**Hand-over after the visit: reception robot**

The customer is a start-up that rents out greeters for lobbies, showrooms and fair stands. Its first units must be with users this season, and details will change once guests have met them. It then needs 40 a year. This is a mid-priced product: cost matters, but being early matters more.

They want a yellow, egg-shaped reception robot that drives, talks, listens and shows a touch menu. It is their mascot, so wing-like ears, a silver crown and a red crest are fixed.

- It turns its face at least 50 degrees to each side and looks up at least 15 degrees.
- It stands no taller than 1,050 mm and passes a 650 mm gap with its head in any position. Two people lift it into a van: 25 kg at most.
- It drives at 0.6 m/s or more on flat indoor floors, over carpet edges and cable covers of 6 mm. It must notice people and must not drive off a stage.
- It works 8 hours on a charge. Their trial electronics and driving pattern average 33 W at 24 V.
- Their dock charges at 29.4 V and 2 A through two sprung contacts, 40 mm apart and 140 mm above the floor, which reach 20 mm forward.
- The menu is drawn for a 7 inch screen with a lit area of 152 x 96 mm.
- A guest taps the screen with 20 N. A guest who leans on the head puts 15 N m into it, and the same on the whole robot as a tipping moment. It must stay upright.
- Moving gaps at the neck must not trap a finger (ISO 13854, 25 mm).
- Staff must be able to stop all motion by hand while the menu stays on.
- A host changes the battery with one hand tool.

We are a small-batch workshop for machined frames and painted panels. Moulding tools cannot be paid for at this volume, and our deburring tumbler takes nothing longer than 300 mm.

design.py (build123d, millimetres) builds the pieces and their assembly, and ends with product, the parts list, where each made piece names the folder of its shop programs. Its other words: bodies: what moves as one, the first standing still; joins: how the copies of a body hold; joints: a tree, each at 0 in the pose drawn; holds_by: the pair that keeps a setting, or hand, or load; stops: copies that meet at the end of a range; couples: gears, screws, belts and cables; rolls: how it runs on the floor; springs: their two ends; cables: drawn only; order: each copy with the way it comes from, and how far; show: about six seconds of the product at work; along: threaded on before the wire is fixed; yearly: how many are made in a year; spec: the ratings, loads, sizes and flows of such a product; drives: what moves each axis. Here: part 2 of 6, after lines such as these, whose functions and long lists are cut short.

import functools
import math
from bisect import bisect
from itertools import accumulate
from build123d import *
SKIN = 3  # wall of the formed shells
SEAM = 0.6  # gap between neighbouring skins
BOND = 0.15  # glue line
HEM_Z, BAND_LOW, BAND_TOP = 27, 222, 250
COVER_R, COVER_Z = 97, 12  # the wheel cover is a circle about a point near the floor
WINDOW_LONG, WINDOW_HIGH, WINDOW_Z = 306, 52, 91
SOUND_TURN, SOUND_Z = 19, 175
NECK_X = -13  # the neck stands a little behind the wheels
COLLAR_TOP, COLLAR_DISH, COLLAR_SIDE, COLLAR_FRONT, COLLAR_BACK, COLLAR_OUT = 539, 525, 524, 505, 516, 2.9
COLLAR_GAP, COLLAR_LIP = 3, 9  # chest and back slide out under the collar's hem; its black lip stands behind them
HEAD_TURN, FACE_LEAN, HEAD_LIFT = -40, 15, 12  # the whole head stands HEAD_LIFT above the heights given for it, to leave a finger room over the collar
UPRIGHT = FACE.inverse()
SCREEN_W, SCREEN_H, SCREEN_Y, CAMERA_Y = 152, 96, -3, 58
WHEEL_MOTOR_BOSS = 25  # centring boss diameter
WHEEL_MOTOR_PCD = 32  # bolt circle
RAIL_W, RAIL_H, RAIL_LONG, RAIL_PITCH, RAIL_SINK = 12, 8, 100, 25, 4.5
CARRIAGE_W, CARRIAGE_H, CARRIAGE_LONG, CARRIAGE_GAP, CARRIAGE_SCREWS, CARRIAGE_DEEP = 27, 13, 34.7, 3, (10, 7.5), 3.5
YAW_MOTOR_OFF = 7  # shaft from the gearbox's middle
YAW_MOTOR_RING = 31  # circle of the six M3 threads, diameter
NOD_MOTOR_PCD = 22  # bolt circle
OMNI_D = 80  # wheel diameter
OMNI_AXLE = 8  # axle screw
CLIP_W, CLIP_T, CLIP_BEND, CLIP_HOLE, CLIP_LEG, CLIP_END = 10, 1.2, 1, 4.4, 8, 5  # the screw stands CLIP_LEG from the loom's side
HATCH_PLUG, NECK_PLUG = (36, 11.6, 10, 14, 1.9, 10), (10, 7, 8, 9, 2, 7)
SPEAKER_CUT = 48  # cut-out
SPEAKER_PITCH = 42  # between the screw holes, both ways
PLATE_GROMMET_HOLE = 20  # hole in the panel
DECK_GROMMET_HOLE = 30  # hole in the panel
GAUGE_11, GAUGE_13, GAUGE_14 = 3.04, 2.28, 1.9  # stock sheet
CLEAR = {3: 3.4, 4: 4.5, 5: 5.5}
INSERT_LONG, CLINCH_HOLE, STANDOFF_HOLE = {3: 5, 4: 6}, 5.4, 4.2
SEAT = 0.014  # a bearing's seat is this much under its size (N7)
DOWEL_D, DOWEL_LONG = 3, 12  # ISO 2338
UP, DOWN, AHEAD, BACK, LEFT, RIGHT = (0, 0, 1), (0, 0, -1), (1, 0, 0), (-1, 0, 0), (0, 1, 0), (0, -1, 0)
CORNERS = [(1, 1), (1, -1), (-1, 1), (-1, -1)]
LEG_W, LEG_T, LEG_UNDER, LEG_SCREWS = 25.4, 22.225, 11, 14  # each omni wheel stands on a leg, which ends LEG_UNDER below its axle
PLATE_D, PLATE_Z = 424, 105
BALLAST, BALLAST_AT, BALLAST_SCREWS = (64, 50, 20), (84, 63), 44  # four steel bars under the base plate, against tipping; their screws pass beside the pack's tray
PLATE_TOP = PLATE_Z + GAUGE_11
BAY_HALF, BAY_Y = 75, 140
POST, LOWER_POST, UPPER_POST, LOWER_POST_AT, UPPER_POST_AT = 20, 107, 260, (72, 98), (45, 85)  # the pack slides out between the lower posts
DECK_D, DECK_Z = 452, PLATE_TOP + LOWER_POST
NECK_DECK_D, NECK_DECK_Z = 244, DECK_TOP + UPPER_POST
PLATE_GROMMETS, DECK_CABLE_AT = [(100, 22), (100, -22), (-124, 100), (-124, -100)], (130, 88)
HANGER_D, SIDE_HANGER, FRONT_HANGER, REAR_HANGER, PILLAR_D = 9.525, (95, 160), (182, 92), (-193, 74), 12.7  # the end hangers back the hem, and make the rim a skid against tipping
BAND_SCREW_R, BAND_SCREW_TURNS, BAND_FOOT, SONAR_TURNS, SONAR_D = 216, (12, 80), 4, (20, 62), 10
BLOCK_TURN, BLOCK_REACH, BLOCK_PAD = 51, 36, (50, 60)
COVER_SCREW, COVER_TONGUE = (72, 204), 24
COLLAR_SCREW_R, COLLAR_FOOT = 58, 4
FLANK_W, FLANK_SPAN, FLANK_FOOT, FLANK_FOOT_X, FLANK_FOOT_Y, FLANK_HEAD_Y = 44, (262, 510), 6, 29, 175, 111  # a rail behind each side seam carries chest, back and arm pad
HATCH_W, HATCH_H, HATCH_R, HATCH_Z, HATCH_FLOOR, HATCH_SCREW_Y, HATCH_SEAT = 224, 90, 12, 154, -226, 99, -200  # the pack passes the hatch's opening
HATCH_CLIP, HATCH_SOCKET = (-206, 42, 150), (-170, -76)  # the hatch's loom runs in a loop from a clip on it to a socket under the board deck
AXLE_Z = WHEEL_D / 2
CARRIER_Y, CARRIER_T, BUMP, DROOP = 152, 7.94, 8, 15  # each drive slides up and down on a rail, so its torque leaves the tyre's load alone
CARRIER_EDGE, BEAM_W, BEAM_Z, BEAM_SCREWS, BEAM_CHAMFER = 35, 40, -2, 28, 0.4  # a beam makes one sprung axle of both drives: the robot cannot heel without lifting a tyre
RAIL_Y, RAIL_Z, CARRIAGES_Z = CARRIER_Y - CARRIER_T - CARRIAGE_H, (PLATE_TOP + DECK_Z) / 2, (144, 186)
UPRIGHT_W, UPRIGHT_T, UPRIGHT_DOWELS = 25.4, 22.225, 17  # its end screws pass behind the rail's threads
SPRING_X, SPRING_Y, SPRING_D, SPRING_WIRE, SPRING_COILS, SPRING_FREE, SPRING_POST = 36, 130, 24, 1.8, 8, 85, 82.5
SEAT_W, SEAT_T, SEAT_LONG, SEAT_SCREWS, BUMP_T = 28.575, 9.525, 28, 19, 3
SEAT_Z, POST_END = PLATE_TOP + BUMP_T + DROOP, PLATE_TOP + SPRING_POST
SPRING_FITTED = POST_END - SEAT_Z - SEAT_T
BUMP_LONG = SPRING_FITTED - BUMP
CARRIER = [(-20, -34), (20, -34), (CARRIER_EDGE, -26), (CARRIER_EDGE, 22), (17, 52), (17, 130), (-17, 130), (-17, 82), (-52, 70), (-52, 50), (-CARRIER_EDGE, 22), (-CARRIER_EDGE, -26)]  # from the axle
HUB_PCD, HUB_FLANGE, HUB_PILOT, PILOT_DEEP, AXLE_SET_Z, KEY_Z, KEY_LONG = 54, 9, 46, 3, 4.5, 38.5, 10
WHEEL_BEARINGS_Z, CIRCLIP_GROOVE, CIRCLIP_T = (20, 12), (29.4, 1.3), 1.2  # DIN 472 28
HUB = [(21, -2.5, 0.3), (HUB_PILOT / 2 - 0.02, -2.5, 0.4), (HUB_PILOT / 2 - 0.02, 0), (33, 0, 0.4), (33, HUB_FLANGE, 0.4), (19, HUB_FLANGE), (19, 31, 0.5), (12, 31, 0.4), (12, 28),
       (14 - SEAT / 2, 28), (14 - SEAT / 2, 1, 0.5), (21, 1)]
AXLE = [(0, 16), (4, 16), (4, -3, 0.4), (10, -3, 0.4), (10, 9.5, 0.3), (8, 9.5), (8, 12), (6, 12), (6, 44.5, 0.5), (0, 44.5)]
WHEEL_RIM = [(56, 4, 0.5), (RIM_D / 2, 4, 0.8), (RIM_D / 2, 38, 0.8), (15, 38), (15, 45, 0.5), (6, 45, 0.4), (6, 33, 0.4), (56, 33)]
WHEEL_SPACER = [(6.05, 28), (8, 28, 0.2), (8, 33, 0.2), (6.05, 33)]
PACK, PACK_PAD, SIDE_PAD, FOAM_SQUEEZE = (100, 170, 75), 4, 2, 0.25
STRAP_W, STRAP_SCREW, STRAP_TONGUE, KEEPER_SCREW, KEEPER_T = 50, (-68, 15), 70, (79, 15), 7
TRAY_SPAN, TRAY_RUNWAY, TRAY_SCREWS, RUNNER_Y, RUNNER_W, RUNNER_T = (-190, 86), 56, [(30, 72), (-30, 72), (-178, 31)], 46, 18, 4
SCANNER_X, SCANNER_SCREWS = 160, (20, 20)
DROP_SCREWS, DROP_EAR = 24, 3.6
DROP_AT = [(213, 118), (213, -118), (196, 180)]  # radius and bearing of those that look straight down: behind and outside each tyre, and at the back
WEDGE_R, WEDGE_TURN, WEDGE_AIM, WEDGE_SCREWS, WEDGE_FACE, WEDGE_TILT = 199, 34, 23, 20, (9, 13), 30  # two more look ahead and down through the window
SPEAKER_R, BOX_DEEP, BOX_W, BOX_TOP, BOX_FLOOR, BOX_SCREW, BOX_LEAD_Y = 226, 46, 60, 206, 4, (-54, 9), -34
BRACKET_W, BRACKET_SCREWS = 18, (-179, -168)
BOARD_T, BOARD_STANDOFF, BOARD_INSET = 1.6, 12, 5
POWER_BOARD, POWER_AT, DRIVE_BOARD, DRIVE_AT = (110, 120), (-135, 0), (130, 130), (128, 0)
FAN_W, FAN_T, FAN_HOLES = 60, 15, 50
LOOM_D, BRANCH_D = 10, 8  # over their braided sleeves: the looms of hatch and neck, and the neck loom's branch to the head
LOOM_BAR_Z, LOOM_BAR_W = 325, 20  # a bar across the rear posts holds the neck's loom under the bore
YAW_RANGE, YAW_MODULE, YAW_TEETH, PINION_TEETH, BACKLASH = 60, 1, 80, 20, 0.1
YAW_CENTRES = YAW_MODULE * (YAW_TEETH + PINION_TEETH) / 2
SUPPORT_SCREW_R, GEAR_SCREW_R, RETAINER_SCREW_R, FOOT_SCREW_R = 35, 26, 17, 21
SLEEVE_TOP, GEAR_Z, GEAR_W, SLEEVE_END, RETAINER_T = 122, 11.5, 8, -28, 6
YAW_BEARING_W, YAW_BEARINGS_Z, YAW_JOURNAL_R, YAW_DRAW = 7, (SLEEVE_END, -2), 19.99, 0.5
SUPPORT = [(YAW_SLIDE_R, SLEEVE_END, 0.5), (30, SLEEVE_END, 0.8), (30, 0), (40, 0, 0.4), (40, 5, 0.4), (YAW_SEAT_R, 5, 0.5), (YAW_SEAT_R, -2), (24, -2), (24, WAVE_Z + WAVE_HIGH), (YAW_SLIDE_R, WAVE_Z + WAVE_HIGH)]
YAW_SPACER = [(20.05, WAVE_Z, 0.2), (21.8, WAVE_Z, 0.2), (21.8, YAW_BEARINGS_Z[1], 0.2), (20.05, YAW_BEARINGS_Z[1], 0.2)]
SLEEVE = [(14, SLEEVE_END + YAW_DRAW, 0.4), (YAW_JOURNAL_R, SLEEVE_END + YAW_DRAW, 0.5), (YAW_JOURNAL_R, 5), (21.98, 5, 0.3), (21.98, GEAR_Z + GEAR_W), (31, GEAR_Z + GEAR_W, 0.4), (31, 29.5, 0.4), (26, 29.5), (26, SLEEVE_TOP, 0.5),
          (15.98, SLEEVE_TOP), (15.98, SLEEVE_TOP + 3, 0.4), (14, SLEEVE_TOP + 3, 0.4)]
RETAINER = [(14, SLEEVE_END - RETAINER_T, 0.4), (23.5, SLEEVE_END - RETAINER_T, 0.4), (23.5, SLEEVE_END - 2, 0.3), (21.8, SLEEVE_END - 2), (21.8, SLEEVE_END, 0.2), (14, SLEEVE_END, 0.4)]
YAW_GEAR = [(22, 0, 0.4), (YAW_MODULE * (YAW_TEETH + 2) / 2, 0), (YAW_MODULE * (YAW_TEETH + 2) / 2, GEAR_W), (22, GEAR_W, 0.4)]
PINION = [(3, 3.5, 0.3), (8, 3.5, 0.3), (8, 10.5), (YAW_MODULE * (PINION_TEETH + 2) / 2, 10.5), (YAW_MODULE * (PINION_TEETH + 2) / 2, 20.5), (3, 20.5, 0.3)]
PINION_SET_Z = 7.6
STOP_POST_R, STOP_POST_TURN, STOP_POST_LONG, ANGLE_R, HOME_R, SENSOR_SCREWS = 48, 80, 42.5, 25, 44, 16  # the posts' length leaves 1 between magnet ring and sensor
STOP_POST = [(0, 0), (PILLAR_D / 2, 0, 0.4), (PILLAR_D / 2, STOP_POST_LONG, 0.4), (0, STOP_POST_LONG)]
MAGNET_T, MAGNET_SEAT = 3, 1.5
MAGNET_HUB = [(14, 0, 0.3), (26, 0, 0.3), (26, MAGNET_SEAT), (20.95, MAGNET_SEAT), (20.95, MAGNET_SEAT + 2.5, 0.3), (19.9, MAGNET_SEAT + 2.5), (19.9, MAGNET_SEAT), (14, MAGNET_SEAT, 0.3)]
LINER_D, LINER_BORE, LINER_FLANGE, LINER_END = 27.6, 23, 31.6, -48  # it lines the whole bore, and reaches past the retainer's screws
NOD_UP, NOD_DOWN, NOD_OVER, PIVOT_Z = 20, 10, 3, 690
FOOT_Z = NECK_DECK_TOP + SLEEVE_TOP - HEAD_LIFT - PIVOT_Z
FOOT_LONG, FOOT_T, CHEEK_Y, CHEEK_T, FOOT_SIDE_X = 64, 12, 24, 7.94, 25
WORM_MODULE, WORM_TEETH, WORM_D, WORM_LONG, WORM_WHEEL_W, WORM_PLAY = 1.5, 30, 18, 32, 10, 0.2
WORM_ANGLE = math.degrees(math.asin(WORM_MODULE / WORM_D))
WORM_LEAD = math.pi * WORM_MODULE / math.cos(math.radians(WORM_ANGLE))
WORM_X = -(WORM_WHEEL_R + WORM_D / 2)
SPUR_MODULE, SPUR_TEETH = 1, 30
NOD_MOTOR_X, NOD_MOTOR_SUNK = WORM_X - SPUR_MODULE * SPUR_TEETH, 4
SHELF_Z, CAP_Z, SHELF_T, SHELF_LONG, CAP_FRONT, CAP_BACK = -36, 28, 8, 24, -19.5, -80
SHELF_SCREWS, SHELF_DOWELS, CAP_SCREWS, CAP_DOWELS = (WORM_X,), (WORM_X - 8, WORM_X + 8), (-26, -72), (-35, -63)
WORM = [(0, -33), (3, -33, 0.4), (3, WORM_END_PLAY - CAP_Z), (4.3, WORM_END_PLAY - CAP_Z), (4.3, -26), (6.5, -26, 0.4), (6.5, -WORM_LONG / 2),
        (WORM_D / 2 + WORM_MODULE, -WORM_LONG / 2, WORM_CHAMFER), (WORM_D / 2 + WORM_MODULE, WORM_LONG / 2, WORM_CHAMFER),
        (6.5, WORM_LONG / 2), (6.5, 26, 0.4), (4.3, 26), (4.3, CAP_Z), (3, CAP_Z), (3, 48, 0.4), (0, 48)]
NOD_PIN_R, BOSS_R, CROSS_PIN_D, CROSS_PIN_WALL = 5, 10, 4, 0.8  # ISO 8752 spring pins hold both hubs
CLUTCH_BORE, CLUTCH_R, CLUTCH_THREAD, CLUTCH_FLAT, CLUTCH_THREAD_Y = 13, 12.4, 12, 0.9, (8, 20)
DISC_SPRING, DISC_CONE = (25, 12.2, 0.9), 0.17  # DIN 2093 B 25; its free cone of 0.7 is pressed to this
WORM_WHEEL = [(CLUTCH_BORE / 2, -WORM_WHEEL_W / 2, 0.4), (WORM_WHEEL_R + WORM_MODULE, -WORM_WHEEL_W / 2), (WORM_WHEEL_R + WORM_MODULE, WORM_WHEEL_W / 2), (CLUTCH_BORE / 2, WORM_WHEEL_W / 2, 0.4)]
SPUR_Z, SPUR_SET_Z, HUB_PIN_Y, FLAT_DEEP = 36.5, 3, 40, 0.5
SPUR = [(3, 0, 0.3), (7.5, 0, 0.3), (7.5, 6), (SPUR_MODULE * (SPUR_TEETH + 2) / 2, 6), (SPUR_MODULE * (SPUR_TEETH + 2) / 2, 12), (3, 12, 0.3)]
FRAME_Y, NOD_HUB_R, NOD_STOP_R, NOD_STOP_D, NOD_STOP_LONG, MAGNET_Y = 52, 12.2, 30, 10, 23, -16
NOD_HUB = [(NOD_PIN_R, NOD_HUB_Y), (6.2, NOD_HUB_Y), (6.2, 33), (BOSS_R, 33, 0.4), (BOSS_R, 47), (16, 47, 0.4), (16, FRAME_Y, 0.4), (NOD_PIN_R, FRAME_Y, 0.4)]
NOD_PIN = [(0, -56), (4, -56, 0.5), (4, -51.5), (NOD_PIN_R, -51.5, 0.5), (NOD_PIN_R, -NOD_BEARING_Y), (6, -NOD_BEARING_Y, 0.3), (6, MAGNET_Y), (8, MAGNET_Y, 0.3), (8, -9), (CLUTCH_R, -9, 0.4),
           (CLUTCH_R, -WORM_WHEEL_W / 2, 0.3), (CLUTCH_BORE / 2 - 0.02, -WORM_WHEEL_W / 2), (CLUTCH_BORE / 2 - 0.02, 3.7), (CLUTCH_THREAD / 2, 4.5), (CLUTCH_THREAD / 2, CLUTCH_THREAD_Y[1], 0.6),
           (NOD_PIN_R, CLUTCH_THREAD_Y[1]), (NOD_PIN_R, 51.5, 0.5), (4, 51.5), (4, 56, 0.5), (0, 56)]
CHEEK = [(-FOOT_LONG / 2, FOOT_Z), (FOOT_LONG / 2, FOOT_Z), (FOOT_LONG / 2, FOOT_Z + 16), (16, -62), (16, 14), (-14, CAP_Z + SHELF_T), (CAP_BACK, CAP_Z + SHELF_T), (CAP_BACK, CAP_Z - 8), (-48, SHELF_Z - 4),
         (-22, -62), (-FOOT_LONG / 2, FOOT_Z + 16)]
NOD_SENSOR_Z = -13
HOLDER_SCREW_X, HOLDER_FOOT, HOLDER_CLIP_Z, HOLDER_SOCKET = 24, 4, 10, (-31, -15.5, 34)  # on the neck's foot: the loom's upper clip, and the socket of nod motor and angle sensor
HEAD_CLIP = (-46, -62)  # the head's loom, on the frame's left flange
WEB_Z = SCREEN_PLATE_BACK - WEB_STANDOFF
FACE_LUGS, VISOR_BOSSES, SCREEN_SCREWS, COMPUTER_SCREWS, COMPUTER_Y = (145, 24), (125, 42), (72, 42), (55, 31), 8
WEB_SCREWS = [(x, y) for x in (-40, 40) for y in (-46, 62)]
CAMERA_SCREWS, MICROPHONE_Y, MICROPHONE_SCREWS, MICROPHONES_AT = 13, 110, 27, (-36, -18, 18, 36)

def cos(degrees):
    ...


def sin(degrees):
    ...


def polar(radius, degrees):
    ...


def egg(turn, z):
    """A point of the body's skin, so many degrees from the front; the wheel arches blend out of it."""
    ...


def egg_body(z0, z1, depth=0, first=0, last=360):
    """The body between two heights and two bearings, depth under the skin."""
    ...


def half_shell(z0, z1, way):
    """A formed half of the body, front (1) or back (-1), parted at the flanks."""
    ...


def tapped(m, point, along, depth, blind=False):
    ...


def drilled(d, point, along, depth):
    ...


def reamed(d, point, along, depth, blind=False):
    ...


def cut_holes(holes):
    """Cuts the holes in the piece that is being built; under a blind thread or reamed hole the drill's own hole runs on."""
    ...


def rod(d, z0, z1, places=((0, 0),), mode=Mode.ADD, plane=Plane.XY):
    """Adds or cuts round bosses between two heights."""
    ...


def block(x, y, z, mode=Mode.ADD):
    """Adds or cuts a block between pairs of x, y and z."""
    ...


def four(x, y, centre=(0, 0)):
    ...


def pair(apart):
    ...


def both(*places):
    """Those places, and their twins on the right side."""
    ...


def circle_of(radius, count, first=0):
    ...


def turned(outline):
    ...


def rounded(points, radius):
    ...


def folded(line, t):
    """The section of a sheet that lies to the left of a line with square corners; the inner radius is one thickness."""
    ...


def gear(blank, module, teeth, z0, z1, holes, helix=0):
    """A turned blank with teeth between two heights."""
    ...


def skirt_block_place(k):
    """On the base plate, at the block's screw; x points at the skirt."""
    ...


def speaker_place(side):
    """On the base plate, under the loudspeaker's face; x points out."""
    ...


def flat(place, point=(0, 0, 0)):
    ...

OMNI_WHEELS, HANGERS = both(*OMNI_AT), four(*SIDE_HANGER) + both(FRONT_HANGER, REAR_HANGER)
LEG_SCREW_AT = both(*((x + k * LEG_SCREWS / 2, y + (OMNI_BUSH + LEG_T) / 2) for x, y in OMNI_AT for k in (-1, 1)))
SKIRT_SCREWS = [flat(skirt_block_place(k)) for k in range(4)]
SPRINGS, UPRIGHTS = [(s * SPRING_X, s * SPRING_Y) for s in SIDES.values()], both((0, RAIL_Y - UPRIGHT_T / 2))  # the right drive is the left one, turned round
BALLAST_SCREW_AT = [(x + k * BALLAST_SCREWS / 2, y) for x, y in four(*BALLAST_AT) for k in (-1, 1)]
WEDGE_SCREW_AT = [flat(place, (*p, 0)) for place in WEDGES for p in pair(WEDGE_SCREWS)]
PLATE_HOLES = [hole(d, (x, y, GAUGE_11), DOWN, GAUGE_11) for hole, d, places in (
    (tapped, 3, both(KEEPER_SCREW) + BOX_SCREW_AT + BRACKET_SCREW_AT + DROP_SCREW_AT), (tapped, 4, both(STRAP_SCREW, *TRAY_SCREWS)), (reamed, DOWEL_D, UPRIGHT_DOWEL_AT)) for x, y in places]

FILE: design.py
def make_base_plate():
    with BuildPart() as part:
        with BuildSketch() as sketch:
            Circle(PLATE_D / 2)
            with Locations((0, BAY_Y + 50), (0, -BAY_Y - 50)):  # wheel bays
                RectangleRounded(2 * BAY_HALF, 100, 8, mode=Mode.SUBTRACT)
            fillet([v for v in sketch.vertices() if abs(v.Y) > BAY_Y + 20], 6)
            with Locations(both(REAR_HANGER)):  # ears for the rear hangers and two drop sensors
                Circle(8)
            for radius, turn in DROP_AT[:2]:
                with Locations(Location(polar(radius, turn), turn)):
                    RectangleRounded(16, DROP_SCREWS + 14, 5)
            RectangleRounded(70, 120, 15, mode=Mode.SUBTRACT)  # lightens it under the pack
            for d, places in ((PLATE_GROMMET_HOLE, PLATE_GROMMETS), (CLEAR[5], four(*LOWER_POST_AT) + LEG_SCREW_AT + UPRIGHTS + SPRINGS + BALLAST_SCREW_AT), (CLEAR[4], HANGERS + SKIRT_SCREWS),
                              (CLEAR[3], four(*SCANNER_SCREWS, (SCANNER_X, 0)) + WEDGE_SCREW_AT)):
                with Locations(places):
                    Circle(d / 2, mode=Mode.SUBTRACT)
        extrude(amount=GAUGE_11)
        cut_holes(PLATE_HOLES)
    return part.part


POST_CORE = 4.2
POST_QUARTER = [(10, -10), (10, -3), (8.2, -3), (8.2, -5.5), (6.7, -5.5), (4, -2.8), (4, 2.8), (6.7, 5.5), (8.2, 5.5), (8.2, 3), (10, 3)]  # 20 x 20 profile, slot 6
POST_SECTION = [(x * round(cos(t)) - y * round(sin(t)), x * round(sin(t)) + y * round(cos(t))) for t in (0, 90, 180, 270) for x, y in POST_QUARTER]


def post_taps(long, deep=14, blind=False):
    return [tapped(5, (0, 0, 0), UP, deep, blind), tapped(5, (0, 0, long), DOWN, deep, blind)]


def post(long):
    with BuildPart() as part:
        with BuildSketch():
            Polygon(POST_SECTION, align=None)
            Circle(POST_CORE / 2, mode=Mode.SUBTRACT)
        extrude(amount=long)
        cut_holes(post_taps(long))
    return part.part


def make_lower_post():
    return post(LOWER_POST)


def make_upper_post():
    return post(UPPER_POST)


HANGER_LONG = PLATE_Z - HEM_Z
HANGER_TAPS = [tapped(4, (0, 0, 0), UP, 10, True), tapped(4, (0, 0, HANGER_LONG), DOWN, 10, True)]
SPRING_POST_TAPS, STOP_POST_TAPS = post_taps(SPRING_POST, 12, True), post_taps(STOP_POST_LONG, 12, True)
LEG_SPAN = (-LEG_UNDER, PLATE_Z - OMNI_D / 2)  # from the axle
LEG_TAPS = [tapped(OMNI_AXLE, (0, -LEG_T / 2, 0), LEFT, LEG_T), *(tapped(5, (k * LEG_SCREWS / 2, 0, LEG_SPAN[1]), DOWN, 12, True) for k in (-1, 1))]


def make_wheel_leg():
    with BuildPart() as part:
        block((-LEG_W / 2, LEG_W / 2), (-LEG_T / 2, LEG_T / 2), LEG_SPAN)
        cut_holes(LEG_TAPS)
    return part.part


BALLAST_TAPS = [tapped(5, (k * BALLAST_SCREWS / 2, 0, BALLAST[2]), DOWN, 10, True) for k in (-1, 1)]


def make_ballast_bar():
    with BuildPart() as part:
        block(*((-size / 2, size / 2) for size in BALLAST[:2]), (0, BALLAST[2]))
        cut_holes(BALLAST_TAPS)
    return part.part


def make_rim_hanger():
    with BuildPart() as part:
        rod(HANGER_D, 0, HANGER_LONG)
        cut_holes(HANGER_TAPS)
    return part.part


def board_screws(size, centre=(0, 0)):
    return four(size[0] / 2 - BOARD_INSET, size[1] / 2 - BOARD_INSET, centre)


BAND_SCREW_AT = [p for turn in BAND_SCREW_TURNS for p in four(*polar(BAND_SCREW_R, turn))]
BOARD_SCREW_AT = board_screws(POWER_BOARD, POWER_AT) + board_screws(DRIVE_BOARD, DRIVE_AT)
DECK_NUTS = BAND_SCREW_AT + four(FAN_HOLES / 2, FAN_HOLES / 2) + both((FLANK_FOOT_X, FLANK_FOOT_Y))
DECK_HOLES = [drilled(d, (x, y, GAUGE_14), DOWN, GAUGE_14) for d, places in ((STANDOFF_HOLE, BOARD_SCREW_AT), (CLINCH_HOLE, DECK_NUTS)) for x, y in places]


def make_board_deck():
    with BuildPart() as part:
        with BuildSketch():
            Circle(DECK_D / 2)
            for a, b in CORNERS:  # windows for air and lightness
                add(rounded([(a * x, b * y) for x, y in ((22, 110), (96, 110), (108, 118), (162, 118), (140, 146), (80, 184), (42, 193), (42, 162), (22, 150))], 8), mode=Mode.SUBTRACT)
            with Locations(POWER_AT, DRIVE_AT):
                RectangleRounded(60, 70, 10, mode=Mode.SUBTRACT)
            with Locations(HATCH_SOCKET):
                Rectangle(HATCH_PLUG[0] + 0.2, HATCH_PLUG[1] + 0.2, mode=Mode.SUBTRACT)
            for d, places in ((FAN_W - 3, [(0, 0)]), (DECK_GROMMET_HOLE, four(*DECK_CABLE_AT)), (CLEAR[5], four(*LOWER_POST_AT) + four(*UPPER_POST_AT) + UPRIGHTS)):
                with Locations(places):
                    Circle(d / 2, mode=Mode.SUBTRACT)
        extrude(amount=GAUGE_14)
        cut_holes(DECK_HOLES)
    return part.part


def clip_screw(d):
    """From the axis of a loom so thick to the screw of its clip."""
    return d / 2 + CLIP_LEG


LOOM_BAR_SCREWS = [(k * UPPER_POST_AT[1], 0) for k in (-1, 1)]
LOOM_BAR_HOLES = [drilled(CLINCH_HOLE, (clip_screw(LOOM_D), 0, GAUGE_11), DOWN, GAUGE_11)]


def make_loom_bar():
    with BuildPart() as part:
        add(strip(2 * UPPER_POST_AT[1] + POST, LOOM_BAR_W, GAUGE_11, 3))
        rod(CLEAR[4], 0, GAUGE_11, LOOM_BAR_SCREWS, Mode.SUBTRACT)
        cut_holes(LOOM_BAR_HOLES)
    return part.part


YAW_MOTOR_SCREWS = [(-YAW_CENTRES - YAW_MOTOR_OFF + x, y) for x, y in (polar(YAW_MOTOR_RING / 2, turn) for turn in (60, 120, 240, 300))]
STOP_POSTS = [polar(STOP_POST_R, side * STOP_POST_TURN) for side in (1, -1)]
NECK_DECK_NUTS = both((-NECK_X, FLANK_HEAD_Y))
NECK_DECK_HOLES = [hole(d, (x, y, GAUGE_11), DOWN, GAUGE_11) for hole, d, places in (
    (drilled, CLEAR[4], circle_of(SUPPORT_SCREW_R, 4, 45)), (drilled, CLINCH_HOLE, NECK_DECK_NUTS), (tapped, 3, circle_of(COLLAR_SCREW_R, 3))) for x, y in places]


def make_neck_deck():
    with BuildPart() as part:
        with BuildSketch():
            Circle(NECK_DECK_D / 2)
            for d, places in ((2 * SUPPORT[1][0] + 0.3, [(0, 0)]), (12.4, [(-YAW_CENTRES, 0)]), (CLEAR[3], YAW_MOTOR_SCREWS), (CLEAR[5], STOP_POSTS + four(*UPPER_POST_AT, (-NECK_X, 0))),
                              (36, both((-NECK_X, 80), (62, 46), (-66, 58)))):
                with Locations(places):
                    Circle(d / 2, mode=Mode.SUBTRACT)
        extrude(amount=GAUGE_11)
        cut_holes(NECK_DECK_HOLES)
    return part.part


# a fold: the plane of its section, its line and the sheet's thickness
PADDED = SIDE_PAD * (1 - FOAM_SQUEEZE)
TRAY_HALF = PACK[1] / 2 + PADDED + GAUGE_14
TRAY_FOLD = (Plane.YZ, [(-TRAY_HALF, 28), (-TRAY_HALF, 0), (TRAY_HALF, 0), (TRAY_HALF, 28)], GAUGE_14)


def make_pack_tray():
    t, (back, front) = GAUGE_14, TRAY_SPAN
    with BuildPart() as part:
        with BuildSketch(TRAY_FOLD[0]):
            add(folded(*TRAY_FOLD[1:]))
        extrude(amount=PACK[0] / 2 + 5, both=True)
        with BuildSketch():  # the pack runs out over it to the hatch
            with Locations(((back + front) / 2, 0)):
                RectangleRounded(front - back, 2 * TRAY_RUNWAY, 6)
        extrude(amount=t)
        rod(CLEAR[4], 0, t, both(STRAP_SCREW, *TRAY_SCREWS), Mode.SUBTRACT)
        rod(CLEAR[3], 0, t, both(KEEPER_SCREW), Mode.SUBTRACT)
    return part.part


def strip(long, wide, t, radius):
    with BuildPart() as part:
        with BuildSketch():
            RectangleRounded(long, wide, radius)
        extrude(amount=t)
    return part.part


RUNNER_LONG = PACK[0] / 2 - TRAY_SPAN[0] - 2


def make_pack_runner():
    return strip(RUNNER_LONG, RUNNER_W, RUNNER_T, 4)


def make_pack_pad():
    return strip(PACK[0] - 20, STRAP_W - 6, PACK_PAD, 4)


def make_side_pad():
    return strip(STRAP_W - 6, 16, SIDE_PAD, 3)


STRAP_LEG, STRAP_HIGH = PACK[0] / 2 + PADDED, RUNNER_T + PACK[2] + PACK_PAD * (1 - FOAM_SQUEEZE)
STRAP_FOLD = (Plane.XZ, [(STRAP_SCREW[0] - 9, 0), (-STRAP_LEG, 0), (-STRAP_LEG, STRAP_HIGH), (STRAP_LEG, STRAP_HIGH), (STRAP_LEG, 0), (STRAP_TONGUE, 0)], GAUGE_14)


def make_pack_strap():
    with BuildPart() as part:  # its front foot slides under the keeper; with two thumb screws out, it draws the pack through the hatch
        with BuildSketch(STRAP_FOLD[0]):
            add(folded(*STRAP_FOLD[1:]))
        extrude(amount=STRAP_W / 2, both=True)
        rod(CLEAR[4], 0, GAUGE_14, both(STRAP_SCREW), Mode.SUBTRACT)
    return part.part


def make_strap_keeper():
    mouth, end, gap = STRAP_TONGUE - 9, STRAP_TONGUE + 0.5, GAUGE_14 + 0.2
    with BuildPart() as part:
        with BuildSketch(Plane.XZ):
            Polygon((end, 0), (TRAY_SPAN[1], 0), (TRAY_SPAN[1], KEEPER_T), (mouth, KEEPER_T), (mouth, gap + 1.5), (mouth + 3, gap), (end, gap), align=None)
        extrude(amount=STRAP_W / 2, both=True)
        rod(CLEAR[3], 0, KEEPER_T, both(KEEPER_SCREW), Mode.SUBTRACT)
    return part.part


HATCH_BRACKET_TAPS = [tapped(3, (HATCH_SEAT, 0, HATCH_Z - PLATE_TOP), AHEAD, GAUGE_11)]
BRACKET_FOLD = (Plane.XZ, [(HATCH_SEAT, HATCH_Z - PLATE_TOP + 10), (HATCH_SEAT, 0), (BRACKET_SCREWS[1] + 7, 0)], GAUGE_11)


def make_hatch_bracket():
    with BuildPart() as part:
        with BuildSketch(BRACKET_FOLD[0]):
            add(folded(*BRACKET_FOLD[1:]))
        extrude(amount=BRACKET_W / 2, both=True)
        rod(CLEAR[3], 0, GAUGE_11, [(x, 0) for x in BRACKET_SCREWS], Mode.SUBTRACT)
        cut_holes(HATCH_BRACKET_TAPS)
    return part.part


WEDGE_PLANE = Plane((WEDGE_FACE[0], 0, WEDGE_FACE[1]), (sin(WEDGE_TILT), 0, cos(WEDGE_TILT)), (cos(WEDGE_TILT), 0, -sin(WEDGE_TILT)))


def make_sensor_wedge():
    low, high, behind = (WEDGE_PLANE.from_local_coords(p) for p in ((-7.5, 0, 0), (7.5, 0, 0), (7.5, 0, -9)))
    with BuildPart() as part:
        with BuildSketch(Plane.XZ):
            Polygon((-low.X, 0), (low.X, 0), *((p.X, p.Z) for p in (low, high, behind)), (-low.X, low.Z + 3), align=None)
        extrude(amount=DROP_SCREWS / 2 + 4.5, both=True)
        rod(4, 0, 7, pair(WEDGE_SCREWS), Mode.SUBTRACT)
        rod(4, -6, 0, pair(DROP_SCREWS), Mode.SUBTRACT, WEDGE_PLANE)
    return part.part


def make_speaker_box():
    high, middle, wall = BOX_TOP - PLATE_TOP, SOUND_Z - PLATE_TOP, 2.4
    face = Plane((0, 0, middle), LEFT, AHEAD)
    with BuildPart() as part:
        block((-BOX_DEEP, 0), (-BOX_W / 2, BOX_W / 2), (0, high))
        fillet(part.edges().filter_by(Axis.Z), 3)
        with BuildSketch(Plane.YZ.offset(wall - BOX_DEEP)):  # the room has a pitched roof, to print without supports
            y = BOX_W / 2 - wall
            Polygon((-y, BOX_FLOOR), (y, BOX_FLOOR), (y, high - 22), (8, high - wall), (-8, high - wall), (-y, high - 22), align=None)
        extrude(amount=BOX_DEEP - wall - 8, mode=Mode.SUBTRACT)
        rod(SPEAKER_CUT + 0.4, -9, 0, mode=Mode.SUBTRACT, plane=face)
        rod(4, -7, 0, four(SPEAKER_PITCH / 2, SPEAKER_PITCH / 2), Mode.SUBTRACT, face)
        rod(6, -BOX_DEEP - 1, -BOX_DEEP + 4, [(0, BOX_LEAD_Y)], Mode.SUBTRACT, face)  # the lead's hole
        block((BOX_SCREW[0] - 7, -BOX_DEEP), (-BOX_SCREW[1] - 6, BOX_SCREW[1] + 6), (0, BOX_FLOOR))
        rod(CLEAR[3], 0, BOX_FLOOR, [(BOX_SCREW[0], k * BOX_SCREW[1]) for k in (-1, 1)], Mode.SUBTRACT)
        heads = [flat(speaker_place(1).inverse(), (*p, PLATE_TOP)) for p in (FRONT_HANGER, LEG_SCREW_AT[1])]
        rod(10.5, 0, 3, both(*heads), Mode.SUBTRACT)  # room for the heads of a hanger's and a leg's screw
    return part.part


def bare_board(size):
    with BuildPart() as part:
        with BuildSketch():
            Rectangle(*size)
            with Locations(board_screws(size)):
                Circle(1.6, mode=Mode.SUBTRACT)
        extrude(amount=BOARD_T)
    return part.part


def make_power_board():
    return bare_board(POWER_BOARD)


def make_drive_board():
    return bare_board(DRIVE_BOARD)


# ================================================================ wheel drives
HUB_SCREWS = circle_of(HUB_PCD / 2, 4, 45)
CARRIAGE_SCREW_AT = [p for z in CARRIAGES_Z for p in four(*CARRIAGE_SCREWS, (0, z - AXLE_Z))]
SEAT_SCREW_AT = [(-SPRING_X + k * SEAT_SCREWS / 2, SEAT_Z + SEAT_T / 2 - AXLE_Z) for k in (-1, 1)]
COUNTERBORE = (6.35, 3)
CARRIER_BORES = [((0, 0), HUB_PILOT, PILOT_DEEP), ((0, 0), WHEEL_MOTOR_BOSS + 0.04, CARRIER_T)]  # hub and gearbox centre in two bores of one set-up
CARRIER_HOLES = [hole(d, (x, y, CARRIER_T), DOWN, CARRIER_T) for hole, d, places in (
    (tapped, 3, HUB_SCREWS), (drilled, CLEAR[4], circle_of(WHEEL_MOTOR_PCD / 2, 4, 45)), (drilled, CLEAR[3], CARRIAGE_SCREW_AT + SEAT_SCREW_AT)) for x, y in places]

BEAM_TAPS = [tapped(4, (side * CARRIER_EDGE, BEAM_Z + y, CARRIER_T / 2), (-side, 0, 0), 9, True) for side in (1, -1) for _, y in pair(BEAM_SCREWS)]  # in both edges, as either may face back
BEAM_SCREW_AT = four(CARRIER_Y - CARRIER_T / 2, BEAM_SCREWS / 2)


def carrier_outline():
    return rounded(CARRIER, 6)


def make_wheel_carrier():
    with BuildPart() as part:
        add(milled_plate(carrier_outline(), CARRIER_T, CARRIER_BORES, CARRIER_HOLES + BEAM_TAPS))
        rod(COUNTERBORE[0], CARRIER_T - COUNTERBORE[1], CARRIER_T, CARRIAGE_SCREW_AT + SEAT_SCREW_AT, Mode.SUBTRACT)
    return part.part


def beam_outline():
    with BuildSketch() as sketch:
        RectangleRounded(2 * CARRIER_Y + 4, BEAM_W, 3)
        with Locations(BEAM_SCREW_AT):
            Circle(CLEAR[4] / 2, mode=Mode.SUBTRACT)
    return sketch.sketch


def make_axle_beam():
    with BuildPart() as part:
        with BuildSketch():
            add(beam_outline())
        extrude(amount=GAUGE_11)
        chamfer([edge for face in part.faces().filter_by(Plane.XY) for edge in face.outer_wire().edges()], BEAM_CHAMFER)  # a hand that lifts the robot meets these edges
    return part.part


def mirrored(shape, plane=Plane.XZ):
    with BuildPart() as part:
        add(shape)
        mirror(about=plane, mode=Mode.REPLACE)
    return part.part


RAIL_SCREWS = [(0, (k - 1.5) * RAIL_PITCH) for k in range(4)]
UPRIGHT_HOLES = [*post_taps(LOWER_POST, 12, True), *(reamed(DOWEL_D, (k * UPRIGHT_DOWELS / 2, 0, 0), UP, DOWEL_LONG - 2.5, True) for k in (-1, 1)),
                 *(tapped(3, (0, UPRIGHT_T / 2, LOWER_POST / 2 + z), RIGHT, 5.5, True) for _, z in RAIL_SCREWS)]


def make_rail_upright():
    with BuildPart() as part:
        block((-UPRIGHT_W / 2, UPRIGHT_W / 2), (-UPRIGHT_T / 2, UPRIGHT_T / 2), (0, LOWER_POST))
        cut_holes(UPRIGHT_HOLES)
    return part.part


SEAT_FACE = CARRIER_Y - CARRIER_T - SPRING_Y
SEAT_HOLES = [drilled(11, (0, 0, SEAT_T), DOWN, SEAT_T), *(tapped(3, (k * SEAT_SCREWS / 2, SEAT_FACE, SEAT_T / 2), RIGHT, 8, True) for k in (-1, 1))]


def make_spring_seat():
    with BuildPart() as part:
        block((-SEAT_W / 2, SEAT_W / 2), (SEAT_FACE - SEAT_LONG, SEAT_FACE), (0, SEAT_T))
        cut_holes(SEAT_HOLES)
    return part.part


def make_spring_post():
    with BuildPart() as part:
        rod(HANGER_D, 0, SPRING_POST)
        cut_holes(SPRING_POST_TAPS)
    return part.part


def tube(outside, inside, long):
    with BuildPart() as part:
        with BuildSketch():
            Circle(outside / 2)
            Circle(inside / 2, mode=Mode.SUBTRACT)
        extrude(amount=long)
    return part.part


def make_spring():
    return tube(SPRING_D, SPRING_D - 2 * SPRING_WIRE, SPRING_FITTED)


BUMP_D, BUMP_BORE, DROOP_D = 18, 9, 18  # both stops are stretched over their post


def make_bump_stop():
    return tube(BUMP_D, BUMP_BORE, BUMP_LONG)


def make_droop_stop():
    return tube(DROOP_D, BUMP_BORE, BUMP_T)


HUB_HOLES = [*(drilled(CLEAR[3], (x, y, HUB_FLANGE), DOWN, HUB_FLANGE) for x, y in HUB_SCREWS), drilled(CLEAR[5], (33, 0, AXLE_SET_Z), BACK, 20)]  # the last lets the axle's set screw in


def make_wheel_hub():
    d, wide = CIRCLIP_GROOVE
    with BuildPart() as part:
        add(turned(HUB))
        rod(d, WHEEL_BEARINGS_Z[1] - wide, WHEEL_BEARINGS_Z[1], mode=Mode.SUBTRACT)
        cut_holes(HUB_HOLES)
    return part.part


AXLE_HOLES = [tapped(5, (10, 0, AXLE_SET_Z), BACK, 7.5), tapped(5, (0, 0, AXLE[-1][1]), DOWN, 11, True)]
KEY_W, KEY_DEEP = 4, 2.5  # DIN 6885 for a shaft of 12


def make_axle():
    with BuildPart() as part:
        add(turned(AXLE))
        with BuildSketch(Plane.YZ.offset(6 - KEY_DEEP)):
            with Locations((0, KEY_Z)):
                SlotOverall(KEY_LONG, KEY_W, rotation=90)
        extrude(amount=KEY_DEEP + 1, mode=Mode.SUBTRACT)
        cut_holes(AXLE_HOLES)
    return part.part


WHEEL_HOLES = [drilled(24, (x, y, 38), DOWN, 5) for x, y in circle_of(36, 6, 30)]
KEYWAY_TO = 7.8


def make_wheel_rim():
    with BuildPart() as part:
        add(turned(WHEEL_RIM))
        block((0, KEYWAY_TO), (-KEY_W / 2, KEY_W / 2), (32, 46), Mode.SUBTRACT)
        cut_holes(WHEEL_HOLES)
    return part.part


def make_wheel_spacer():
    return turned(WHEEL_SPACER)


SUPPORT_HOLES = [tapped(4, (x, y, 5), DOWN, 5) for x, y in circle_of(SUPPORT_SCREW_R, 4, 45)]
SLEEVE_HOLES = [*(tapped(3, (x, y, GEAR_Z + GEAR_W), UP, 6, True) for x, y in circle_of(GEAR_SCREW_R, 4, 45)),
                *(tapped(3, (x, y, SLEEVE_END + YAW_DRAW), UP, 9, True) for x, y in circle_of(RETAINER_SCREW_R, 3, 60)), *(tapped(4, (x, y, SLEEVE_TOP), DOWN, 10, True) for x, y in circle_of(FOOT_SCREW_R, 4, 45))]
RETAINER_HOLES = [drilled(3.2, (x, y, SLEEVE_END), DOWN, RETAINER_T) for x, y in circle_of(RETAINER_SCREW_R, 3, 60)]
YAW_GEAR_HOLES = [drilled(CLEAR[3], (x, y, GEAR_W), DOWN, GEAR_W) for x, y in circle_of(GEAR_SCREW_R, 4, 45)]
PINION_HOLES = [tapped(3, (8, 0, PINION_SET_Z), BACK, 6)]
SPUR_HOLES = [tapped(3, (7.5, 0, SPUR_SET_Z), BACK, 5.5)]
MAGNET_HUB_HOLES = [drilled(3.1, (x, y, MAGNET_SEAT), DOWN, MAGNET_SEAT) for x, y in circle_of(RETAINER_SCREW_R, 3, 60)]
NOD_HUB_HOLES = [drilled(CROSS_PIN_D, (BOSS_R, 0, HUB_PIN_Y), BACK, 2 * BOSS_R), *(tapped(3, (x, y, FRAME_Y), DOWN, 5) for x, y in circle_of(NOD_HUB_R, 3))]


def turned_and_drilled(outline, holes):
    with BuildPart() as part:
        add(turned(outline))
        cut_holes(holes)
    return part.part


def make_neck_support():
    return turned_and_drilled(SUPPORT, SUPPORT_HOLES)


def make_neck_sleeve():
    return turned_and_drilled(SLEEVE, SLEEVE_HOLES)


def make_yaw_spacer():
    return turned(YAW_SPACER)


def make_neck_liner():
    inner, top, seat = LINER_BORE / 2, SLEEVE_TOP + FOOT_T, SLEEVE[-1][1]
    with BuildPart() as part:  # its flange lies in the neck's foot, under the loom holder
        add(turned([(inner, LINER_END), (LINER_D / 2, LINER_END, 0.3), (LINER_D / 2, seat), (LINER_FLANGE / 2, seat), (LINER_FLANGE / 2, top), (inner, top, 1)]))
        fillet(part.edges().group_by(Axis.Z)[0].sort_by(SortBy.RADIUS)[0], 1.2)
    return part.part


HOLDER_SCREWS = [(k * HOLDER_SCREW_X, 0) for k in (-1, 1)]
HOLDER_CLIP = Plane((0, -LOOM_D / 2 - CLIP_T, HOLDER_CLIP_Z), AHEAD, LEFT)  # it holds the loom on the yaw axis
HOLDER_PANEL = Plane(HOLDER_SOCKET, UP, BACK)


def make_loom_holder():
    (back, y, z), face, wall, panel = HOLDER_SOCKET, HOLDER_CLIP.origin.Y, 4, NECK_PLUG[4]
    front, high, top = HOLDER_SCREW_X + 5, HOLDER_CLIP_Z + 8, z + 9
    with BuildPart() as part:  # it is open to the left, so that the loom is threaded first
        with BuildSketch(Plane.XZ.offset(-face)):
            Polygon((back, 0), (front, 0), (front, high), (back + 12, high), (back + panel + 1, top), (back, top), align=None)
        extrude(amount=wall)
        for x in ((back, -LINER_BORE / 2 - 1), (LINER_BORE / 2 + 1, front)):
            block(x, (face, -face), (0, HOLDER_FOOT))
        block((back, back + panel), (y - 7, face), (0, top))
        rod(10, -8.5, 0, [(clip_screw(LOOM_D), 0)], plane=HOLDER_CLIP)
        rod(5, -7, 0, [(clip_screw(LOOM_D), 0)], Mode.SUBTRACT, HOLDER_CLIP)
        with BuildSketch(HOLDER_PANEL):
            Rectangle(NECK_PLUG[0] + 0.2, NECK_PLUG[1] + 0.2)
        extrude(amount=-panel, mode=Mode.SUBTRACT)
        rod(CLEAR[3], 0, HOLDER_FOOT, HOLDER_SCREWS, Mode.SUBTRACT)
    return part.part


def make_retainer():
    return turned_and_drilled(RETAINER, RETAINER_HOLES)


def make_yaw_gear():
    return gear(YAW_GEAR, YAW_MODULE, YAW_TEETH, 0, GEAR_W, YAW_GEAR_HOLES)


def make_yaw_pinion():
    return gear(PINION, YAW_MODULE, PINION_TEETH, PINION[3][1], PINION[4][1], PINION_HOLES)


def make_limit_plate():
    with BuildPart() as part:
        with BuildSketch():
            Circle(26)
            finger = [(16, 15), (STOP_POST_R - 10, 6), (STOP_POST_R + 6, 6)]  # it meets the stop posts and works the home switch
            add(rounded([(x, -y) for x, y in finger] + finger[::-1], 2))
            Circle(14, mode=Mode.SUBTRACT)
            with Locations(circle_of(RETAINER_SCREW_R, 3, 60)):
                Circle(1.6, mode=Mode.SUBTRACT)
        extrude(amount=GAUGE_14)
    return part.part


def make_magnet_hub():
    return turned_and_drilled(MAGNET_HUB, MAGNET_HUB_HOLES)


def make_stop_post():
    return turned_and_drilled(STOP_POST, STOP_POST_TAPS)


YAW_SENSOR_SCREWS = [(x, k * SENSOR_SCREWS / 2) for x in (ANGLE_R, HOME_R) for k in (-1, 1)]


def make_sensor_bridge():
    with BuildPart() as part:
        with BuildSketch():
            add(rounded([(0, 56), (0, 26), (18, 14), (18, -14), (0, -26), (0, -56), (22, -56), (54, -18), (54, 18), (22, 56)], 4))
            for d, places in ((CLEAR[5], STOP_POSTS), (CLEAR[3], YAW_SENSOR_SCREWS)):
                with Locations(places):
                    Circle(d / 2, mode=Mode.SUBTRACT)
        extrude(amount=GAUGE_14)
    return part.part


def side_taps(m, places, z, depth):
    return [tapped(m, (x, side * CHEEK_Y, z), (0, -side, 0), depth, True) for x in places for side in (1, -1)]


def side_dowels(places):
    return [reamed(DOWEL_D, (x, side * CHEEK_Y, SHELF_T / 2), (0, -side, 0), DOWEL_LONG - CHEEK_T + 0.5, True) for x in places for side in (1, -1)]

FOOT_HOLES = [drilled(CLEAR[4], (x, y, FOOT_T), DOWN, FOOT_T) for x, y in circle_of(FOOT_SCREW_R, 4, 45)]
FOOT_TAPS = side_taps(4, (-FOOT_SIDE_X, FOOT_SIDE_X), FOOT_T / 2, 9) + [tapped(3, (x, y, FOOT_T), DOWN, FOOT_T) for x, y in HOLDER_SCREWS]
SHELF_SIDES, CAP_SIDES = (side_taps(3, taps, SHELF_T / 2, 9) + side_dowels(dowels) for taps, dowels in ((SHELF_SCREWS, SHELF_DOWELS), (CAP_SCREWS, CAP_DOWELS)))
CAP_HOLES = [drilled(3.2, (NOD_MOTOR_X + x, y, SHELF_T), DOWN, SHELF_T) for x, y in circle_of(NOD_MOTOR_PCD / 2, 4, 45)]
# round pockets: place, diameter, depth from the top face
FOOT_BORES = [((0, 0), 32, FOOT_T)]
SHELF_BORES = [((WORM_X, 0), 15 - SEAT, 5), ((WORM_X, 0), 12, SHELF_T)]
CAP_BORES = [((WORM_X, 0), 15 - SEAT, 5), ((WORM_X, 0), 12, SHELF_T), ((NOD_MOTOR_X, 0), 28.6, NOD_MOTOR_SUNK), ((NOD_MOTOR_X, 0), 16.1, SHELF_T)]
CHEEK_BORES = [((0, 0), 19 - SEAT, 5), ((0, 0), 16.5, CHEEK_T)]


def milled_plate(outline, t, bores, holes):
    with BuildPart() as part:
        with BuildSketch():
            add(outline)
        extrude(amount=t)
        for place, d, deep in bores:
            rod(d, t - deep, t, [place], Mode.SUBTRACT)
        for place in {p for p, _, _ in bores}:  # a lead-in on each seat
            r = max(d for p, d, _ in bores if p == place) / 2
            add(Solid.make_cone(r, r + 0.3, 0.3, Plane((*place, t - 0.3))), mode=Mode.SUBTRACT)
        cut_holes(holes)
    return part.part


def spacer_outline(back, front):
    return rounded([(back, -CHEEK_Y), (front, -CHEEK_Y), (front, CHEEK_Y), (back, CHEEK_Y)], 2)


def foot_outline():
    return spacer_outline(-FOOT_LONG / 2, FOOT_LONG / 2)


def shelf_outline():
    return spacer_outline(WORM_X - SHELF_LONG / 2, WORM_X + SHELF_LONG / 2)


def cap_outline():
    return spacer_outline(CAP_BACK, CAP_FRONT)


def make_neck_foot():
    return milled_plate(foot_outline(), FOOT_T, FOOT_BORES, FOOT_HOLES + FOOT_TAPS)


def make_worm_shelf():
    return milled_plate(shelf_outline(), SHELF_T, SHELF_BORES, SHELF_SIDES)


def make_worm_cap():
    return milled_plate(cap_outline(), SHELF_T, CAP_BORES, CAP_HOLES + CAP_SIDES)


CHEEK_SCREWS = {4: [(k * FOOT_SIDE_X, FOOT_Z + FOOT_T / 2) for k in (-1, 1)], 3: [(x, z + SHELF_T / 2) for z, places in ((SHELF_Z, SHELF_SCREWS), (CAP_Z, CAP_SCREWS)) for x in places]}
CHEEK_DOWELS = {piece: [(x, z + SHELF_T / 2) for x in places] for piece, z, places in (("Worm shelf", SHELF_Z, SHELF_DOWELS), ("Worm cap", CAP_Z, CAP_DOWELS))}
NOD_SENSOR_SCREWS = [(k * SENSOR_SCREWS / 2, NOD_SENSOR_Z) for k in (-1, 1)]


def cheek_outline(side):
    """Seen from outside, with the outer face on top: the left cheek lies upside down."""
    return rounded([(x, -side * z) for x, z in CHEEK], 7)


def cheek_holes(side):
    holes = [drilled(CLEAR[m], (x, -side * z, CHEEK_T), DOWN, CHEEK_T) for m, places in CHEEK_SCREWS.items() for x, z in places]
    holes += [reamed(DOWEL_D, (x, -side * z, CHEEK_T), DOWN, CHEEK_T) for places in CHEEK_DOWELS.values() for x, z in places]
    holes += [tapped(5, (0, side * NOD_STOP_R, CHEEK_T), DOWN, CHEEK_T)]
    return holes + [drilled(CLEAR[3], (x, z, CHEEK_T), DOWN, CHEEK_T) for x, z in NOD_SENSOR_SCREWS if side < 0]


def make_left_cheek():
    return milled_plate(cheek_outline(1), CHEEK_T, CHEEK_BORES, cheek_holes(1))


def make_right_cheek():
    return milled_plate(cheek_outline(-1), CHEEK_T, CHEEK_BORES, cheek_holes(-1))


WORM_ROOT = WORM_D / 2 - 1.25 * WORM_MODULE
WORM_GAP = WORM_LEAD / 2 + WORM_PLAY - 2.5 * WORM_MODULE * math.tan(math.radians(20))  # the groove's width at its root
WORM_FLAT = (SPUR_Z - 0.5, WORM[-1][1] + 1)


def make_worm():
    rise = 2.25 * WORM_MODULE + 0.3
    wide = WORM_GAP / 2 + rise * math.tan(math.radians(20))
    section = Face(Wire.make_polygon([(WORM_ROOT, 0, -WORM_GAP / 2), (WORM_ROOT + rise, 0, -wide), (WORM_ROOT + rise, 0, wide), (WORM_ROOT, 0, WORM_GAP / 2)]))
    groove = Solid.sweep(section, Wire([Edge.make_helix(WORM_LEAD, WORM_LEAD, WORM_ROOT)]), is_frenet=True)
    with BuildPart() as part:
        add(Rot(Z=100) * turned(WORM))
        for k in range(-4, 4):
            add(Pos(0, 0, k * WORM_LEAD) * groove, mode=Mode.SUBTRACT)
        block((3 - FLAT_DEEP, 4), (-4, 4), WORM_FLAT, Mode.SUBTRACT)
    return part.part


def make_worm_wheel():
    return gear(WORM_WHEEL, WORM_MODULE, WORM_TEETH, -WORM_WHEEL_W / 2, WORM_WHEEL_W / 2, [], WORM_ANGLE)


def make_spur_gear():
    return gear(SPUR, SPUR_MODULE, SPUR_TEETH, SPUR[3][1], SPUR[4][1], SPUR_HOLES)


NOD_PIN_HOLES = [drilled(CROSS_PIN_D, (NOD_PIN_R, 0, y), BACK, 2 * NOD_PIN_R) for y in (-HUB_PIN_Y, HUB_PIN_Y)]
NOD_PIN_FLAT = (4.5, CLUTCH_THREAD_Y[1] + 0.5)


def make_nod_pin():
    with BuildPart() as part:
        add(turned_and_drilled(NOD_PIN, NOD_PIN_HOLES))
        block((CLUTCH_THREAD / 2 - CLUTCH_FLAT, CLUTCH_BORE), (-CLUTCH_BORE, CLUTCH_BORE), NOD_PIN_FLAT, Mode.SUBTRACT)
    return part.part


def make_clutch_washer():
    with BuildPart() as part:
        with BuildSketch():
            Circle(DISC_SPRING[0] / 2 + 0.5)
            Circle(CLUTCH_THREAD / 2 + 0.15, mode=Mode.SUBTRACT)
            with Locations((CLUTCH_THREAD / 2 - CLUTCH_FLAT + 0.15, 0)):  # it turns with the pin, so the nut stays as set
                Rectangle(3, CLUTCH_THREAD, align=(Align.MIN, Align.CENTER))
        extrude(amount=GAUGE_11)
    return part.part


def make_nod_hub():
    return turned_and_drilled(NOD_HUB, NOD_HUB_HOLES)


# ================================================================ head frame
PIVOT_IN_FACE = (UPRIGHT * Pos(0, 0, PIVOT_Z)).position

FRAME_FOLD = (Plane.XZ.offset(-72), [(-FRAME_Y, PIVOT_IN_FACE.Z - 40), (-FRAME_Y, WEB_Z - GAUGE_13), (FRAME_Y, WEB_Z - GAUGE_13), (FRAME_Y, PIVOT_IN_FACE.Z - 40)], GAUGE_13)
FRAME_HOLES = [drilled(CLINCH_HOLE, (FRAME_Y + GAUGE_13, HEAD_CLIP[0] + clip_screw(BRANCH_D), HEAD_CLIP[1]), BACK, GAUGE_13)]


def make_head_frame():
    t, y, z = GAUGE_13, PIVOT_IN_FACE.Y, PIVOT_IN_FACE.Z
    with BuildPart() as part:
        with BuildSketch(FRAME_FOLD[0]):
            add(folded(*FRAME_FOLD[1:]))
        extrude(amount=128)
        with BuildSketch(Plane.YZ):
            add(rounded([(-56, WEB_Z + 10), (-56, WEB_Z - 22), (y - 34, z - 32), (y + 6, z - 32), (y + 24, z - 12), (72, WEB_Z - 22), (72, WEB_Z + 10)], 6))
            with Locations((y, z - 20)):  # slides over the pivot pin
                SlotCenterToCenter(40, 8.3, rotation=90, mode=Mode.SUBTRACT)
            with Locations([(y + b, z + a) for a, b in circle_of(NOD_HUB_R, 3, -FACE_LEAN)]):
                Circle(CLEAR[3] / 2, mode=Mode.SUBTRACT)
            with Locations((y, z)):  # the stop pins' slots
                SlotArc(Edge.make_three_point_arc(*(polar(NOD_STOP_R, 180 + FACE_LEAN + turn) for turn in (-NOD_DOWN - NOD_OVER + 0.8, 0, NOD_UP + NOD_OVER - 0.8))), NOD_STOP_D + 0.8, mode=Mode.SUBTRACT)
        extrude(amount=FRAME_Y + 5, both=True, mode=Mode.INTERSECT)
        with BuildSketch(Plane((0, COMPUTER_Y, WEB_Z - t))):
            RectangleRounded(60, 84, 10)
        extrude(amount=t, mode=Mode.SUBTRACT)
        rod(CLEAR[3], WEB_Z - t, WEB_Z, WEB_SCREWS, Mode.SUBTRACT)
        cut_holes(FRAME_HOLES)
    return part.part


SCREEN_PLATE_TAPS = [tapped(3, (x, y, GAUGE_11), DOWN, GAUGE_11) for x, y in four(*COMPUTER_SCREWS, (0, COMPUTER_Y))]
FACE_UNIT_SCREWS = four(*SCREEN_SCREWS, (0, SCREEN_Y)) + [(k * x, y) for k in (-1, 1) for x, y in ((CAMERA_SCREWS, CAMERA_Y), (MICROPHONE_SCREWS, MICROPHONE_Y))]


def make_screen_plate():
    half = [(50, -56), (130, -52), (152, -30), (152, 30), (130, 52), (52, 72), (36, MICROPHONE_Y + 7)]
    with BuildPart() as part:
        with BuildSketch():
            add(rounded(half + [(-x, y) for x, y in half[::-1]], 6))
            for places, size in (([(0, 5)], (84, 74)), ([(-100, 0), (100, 0)], (56, 56)), ([(0, 86)], (48, 30))):
                with Locations(places):
                    RectangleRounded(*size, 8, mode=Mode.SUBTRACT)
            with Locations(four(*FACE_LUGS) + four(*VISOR_BOSSES) + FACE_UNIT_SCREWS + WEB_SCREWS):
                Circle(CLEAR[3] / 2, mode=Mode.SUBTRACT)
        extrude(amount=GAUGE_11)
        cut_holes(SCREEN_PLATE_TAPS)
    return part.part


# ================================================================ body skins
SKIRT_SPAN, SHELL_SPAN = (HEM_Z + SEAM / 2, BAND_LOW - SEAM / 2), (BAND_TOP + SEAM / 2, COLLAR_SIDE - COLLAR_GAP + 1)
SOUND_ROW, SOUND_SLOT = 8, 3.2
# each slot of a sound patch: middle across, row, length
SOUND_SLOTS = [*((k * 8.5, row, 9) for k in (-1, 1) for row in (-2, 0, 2)), *((k * 17, row, 9 - 2 * abs(k)) for k in (-1, 0, 1) for row in (-1, 1)), (-21.5, 0, 4.5), (21.5, 0, 4.5)]


def front_openings():
    """Window and sound slots, seen from the front."""
    with BuildSketch() as sketch:
        with Locations((0, WINDOW_Z)):
            SlotOverall(WINDOW_LONG, WINDOW_HIGH)
        for side in (1, -1):
            for y, row, long in SOUND_SLOTS:
                with Locations((side * egg(SOUND_TURN, SOUND_Z).Y + y, SOUND_Z + row * SOUND_ROW)):
                    SlotOverall(long, SOUND_SLOT)
    return sketch.sketch


def hatch_opening(less=0):
    with BuildSketch() as sketch:
        with Locations((0, HATCH_Z)):
            RectangleRounded(HATCH_W - 2 * less, HATCH_H - 2 * less, HATCH_R - less)
    return sketch.sketch


def skirt(way, openings):
    with BuildPart() as part:
        add(half_shell(*SKIRT_SPAN, way))
        rod(2 * COVER_R, -260, 260, [(0, COVER_Z)], Mode.SUBTRACT, Plane.XZ)
        with BuildSketch(Plane.YZ.offset(way * 150)):
            add(openings)
        extrude(amount=way * 110, mode=Mode.SUBTRACT)
    return part.part


def make_front_skirt():
    return skirt(1, front_openings())


def make_rear_skirt():
    return skirt(-1, hatch_opening())


WINDOW_T, WINDOW_LAP = 2, 6
WINDOW_SPAN = (WINDOW_Z - WINDOW_HIGH / 2 - WINDOW_LAP, WINDOW_Z + WINDOW_HIGH / 2 + WINDOW_LAP)


def make_window():
    with BuildPart() as part:
        add(egg_body(*WINDOW_SPAN, SKIN + BOND, -55, 55))
        add(egg_body(WINDOW_SPAN[0] - 2, WINDOW_SPAN[1] + 2, SKIN + BOND + WINDOW_T, -60, 60), mode=Mode.SUBTRACT)
        block((0, 300), (-WINDOW_LONG / 2 - 3, WINDOW_LONG / 2 + 3), (0, 200), Mode.INTERSECT)
    return part.part


def make_skirt_block():
    wide, high = BLOCK_PAD
    inside = skirt_block_place(0).inverse() * egg_body(PLATE_TOP - 4, PLATE_TOP + high + 8, SKIN + BOND, BLOCK_TURN - 50, BLOCK_TURN + 50)
    with BuildPart() as part:  # it is screwed to the plate first, and the skirt is glued to it in place
        with BuildSketch(Plane.XZ):
            Polygon((-7, 0), (BLOCK_REACH, 0), (BLOCK_REACH, high), (BLOCK_REACH - 8, high), (8, 10), (-7, 10), align=None)
        extrude(amount=7, both=True)
        block((BLOCK_REACH - 8, BLOCK_REACH + 10), (-wide / 2, wide / 2), (0, high))
        add(inside, mode=Mode.INTERSECT)
        rod(5, 0, 8, mode=Mode.SUBTRACT)
    return part.part


def make_mirrored_skirt_block():
    return mirrored(make_skirt_block())


def make_wheel_cover():
    span, top = (55, 125), DECK_Z - 1
    with BuildPart() as lap:  # lies behind the skirts' edges, round the arch and up their seam
        add(egg_body(HEM_Z - 2, top, SKIN + 0.4, *span))
        with BuildSketch(Plane.XZ):
            with Locations((0, COVER_Z)):
                Circle(COVER_R + 6)
            Rectangle(COVER_TONGUE, top + 2, align=(Align.CENTER, Align.MIN))
        extrude(amount=-260, mode=Mode.INTERSECT)
    with BuildPart() as part:
        add(egg_body(HEM_Z - 3, COVER_Z + COVER_R + 12, 0, *span))
        rod(2 * (COVER_R - SEAM), -260, 0, [(0, COVER_Z)], Mode.INTERSECT, Plane.XZ)
        add(lap.part)
        add(egg_body(HEM_Z - 4, top + 2, SKIN + 2.6, 45, 135), mode=Mode.SUBTRACT)
        x, y = COVER_SCREW
        for side in (1, -1):  # feet on the bottom rim
            block((side * (x - 6), side * (x + 6)), (y - 6, y + 12), (HEM_Z, HEM_Z + 10))
        split(bisect_by=Plane.XY.offset(HEM_Z))
        rod(5, HEM_Z, HEM_Z + 8, [(x, y), (-x, y)], Mode.SUBTRACT)
    return part.part
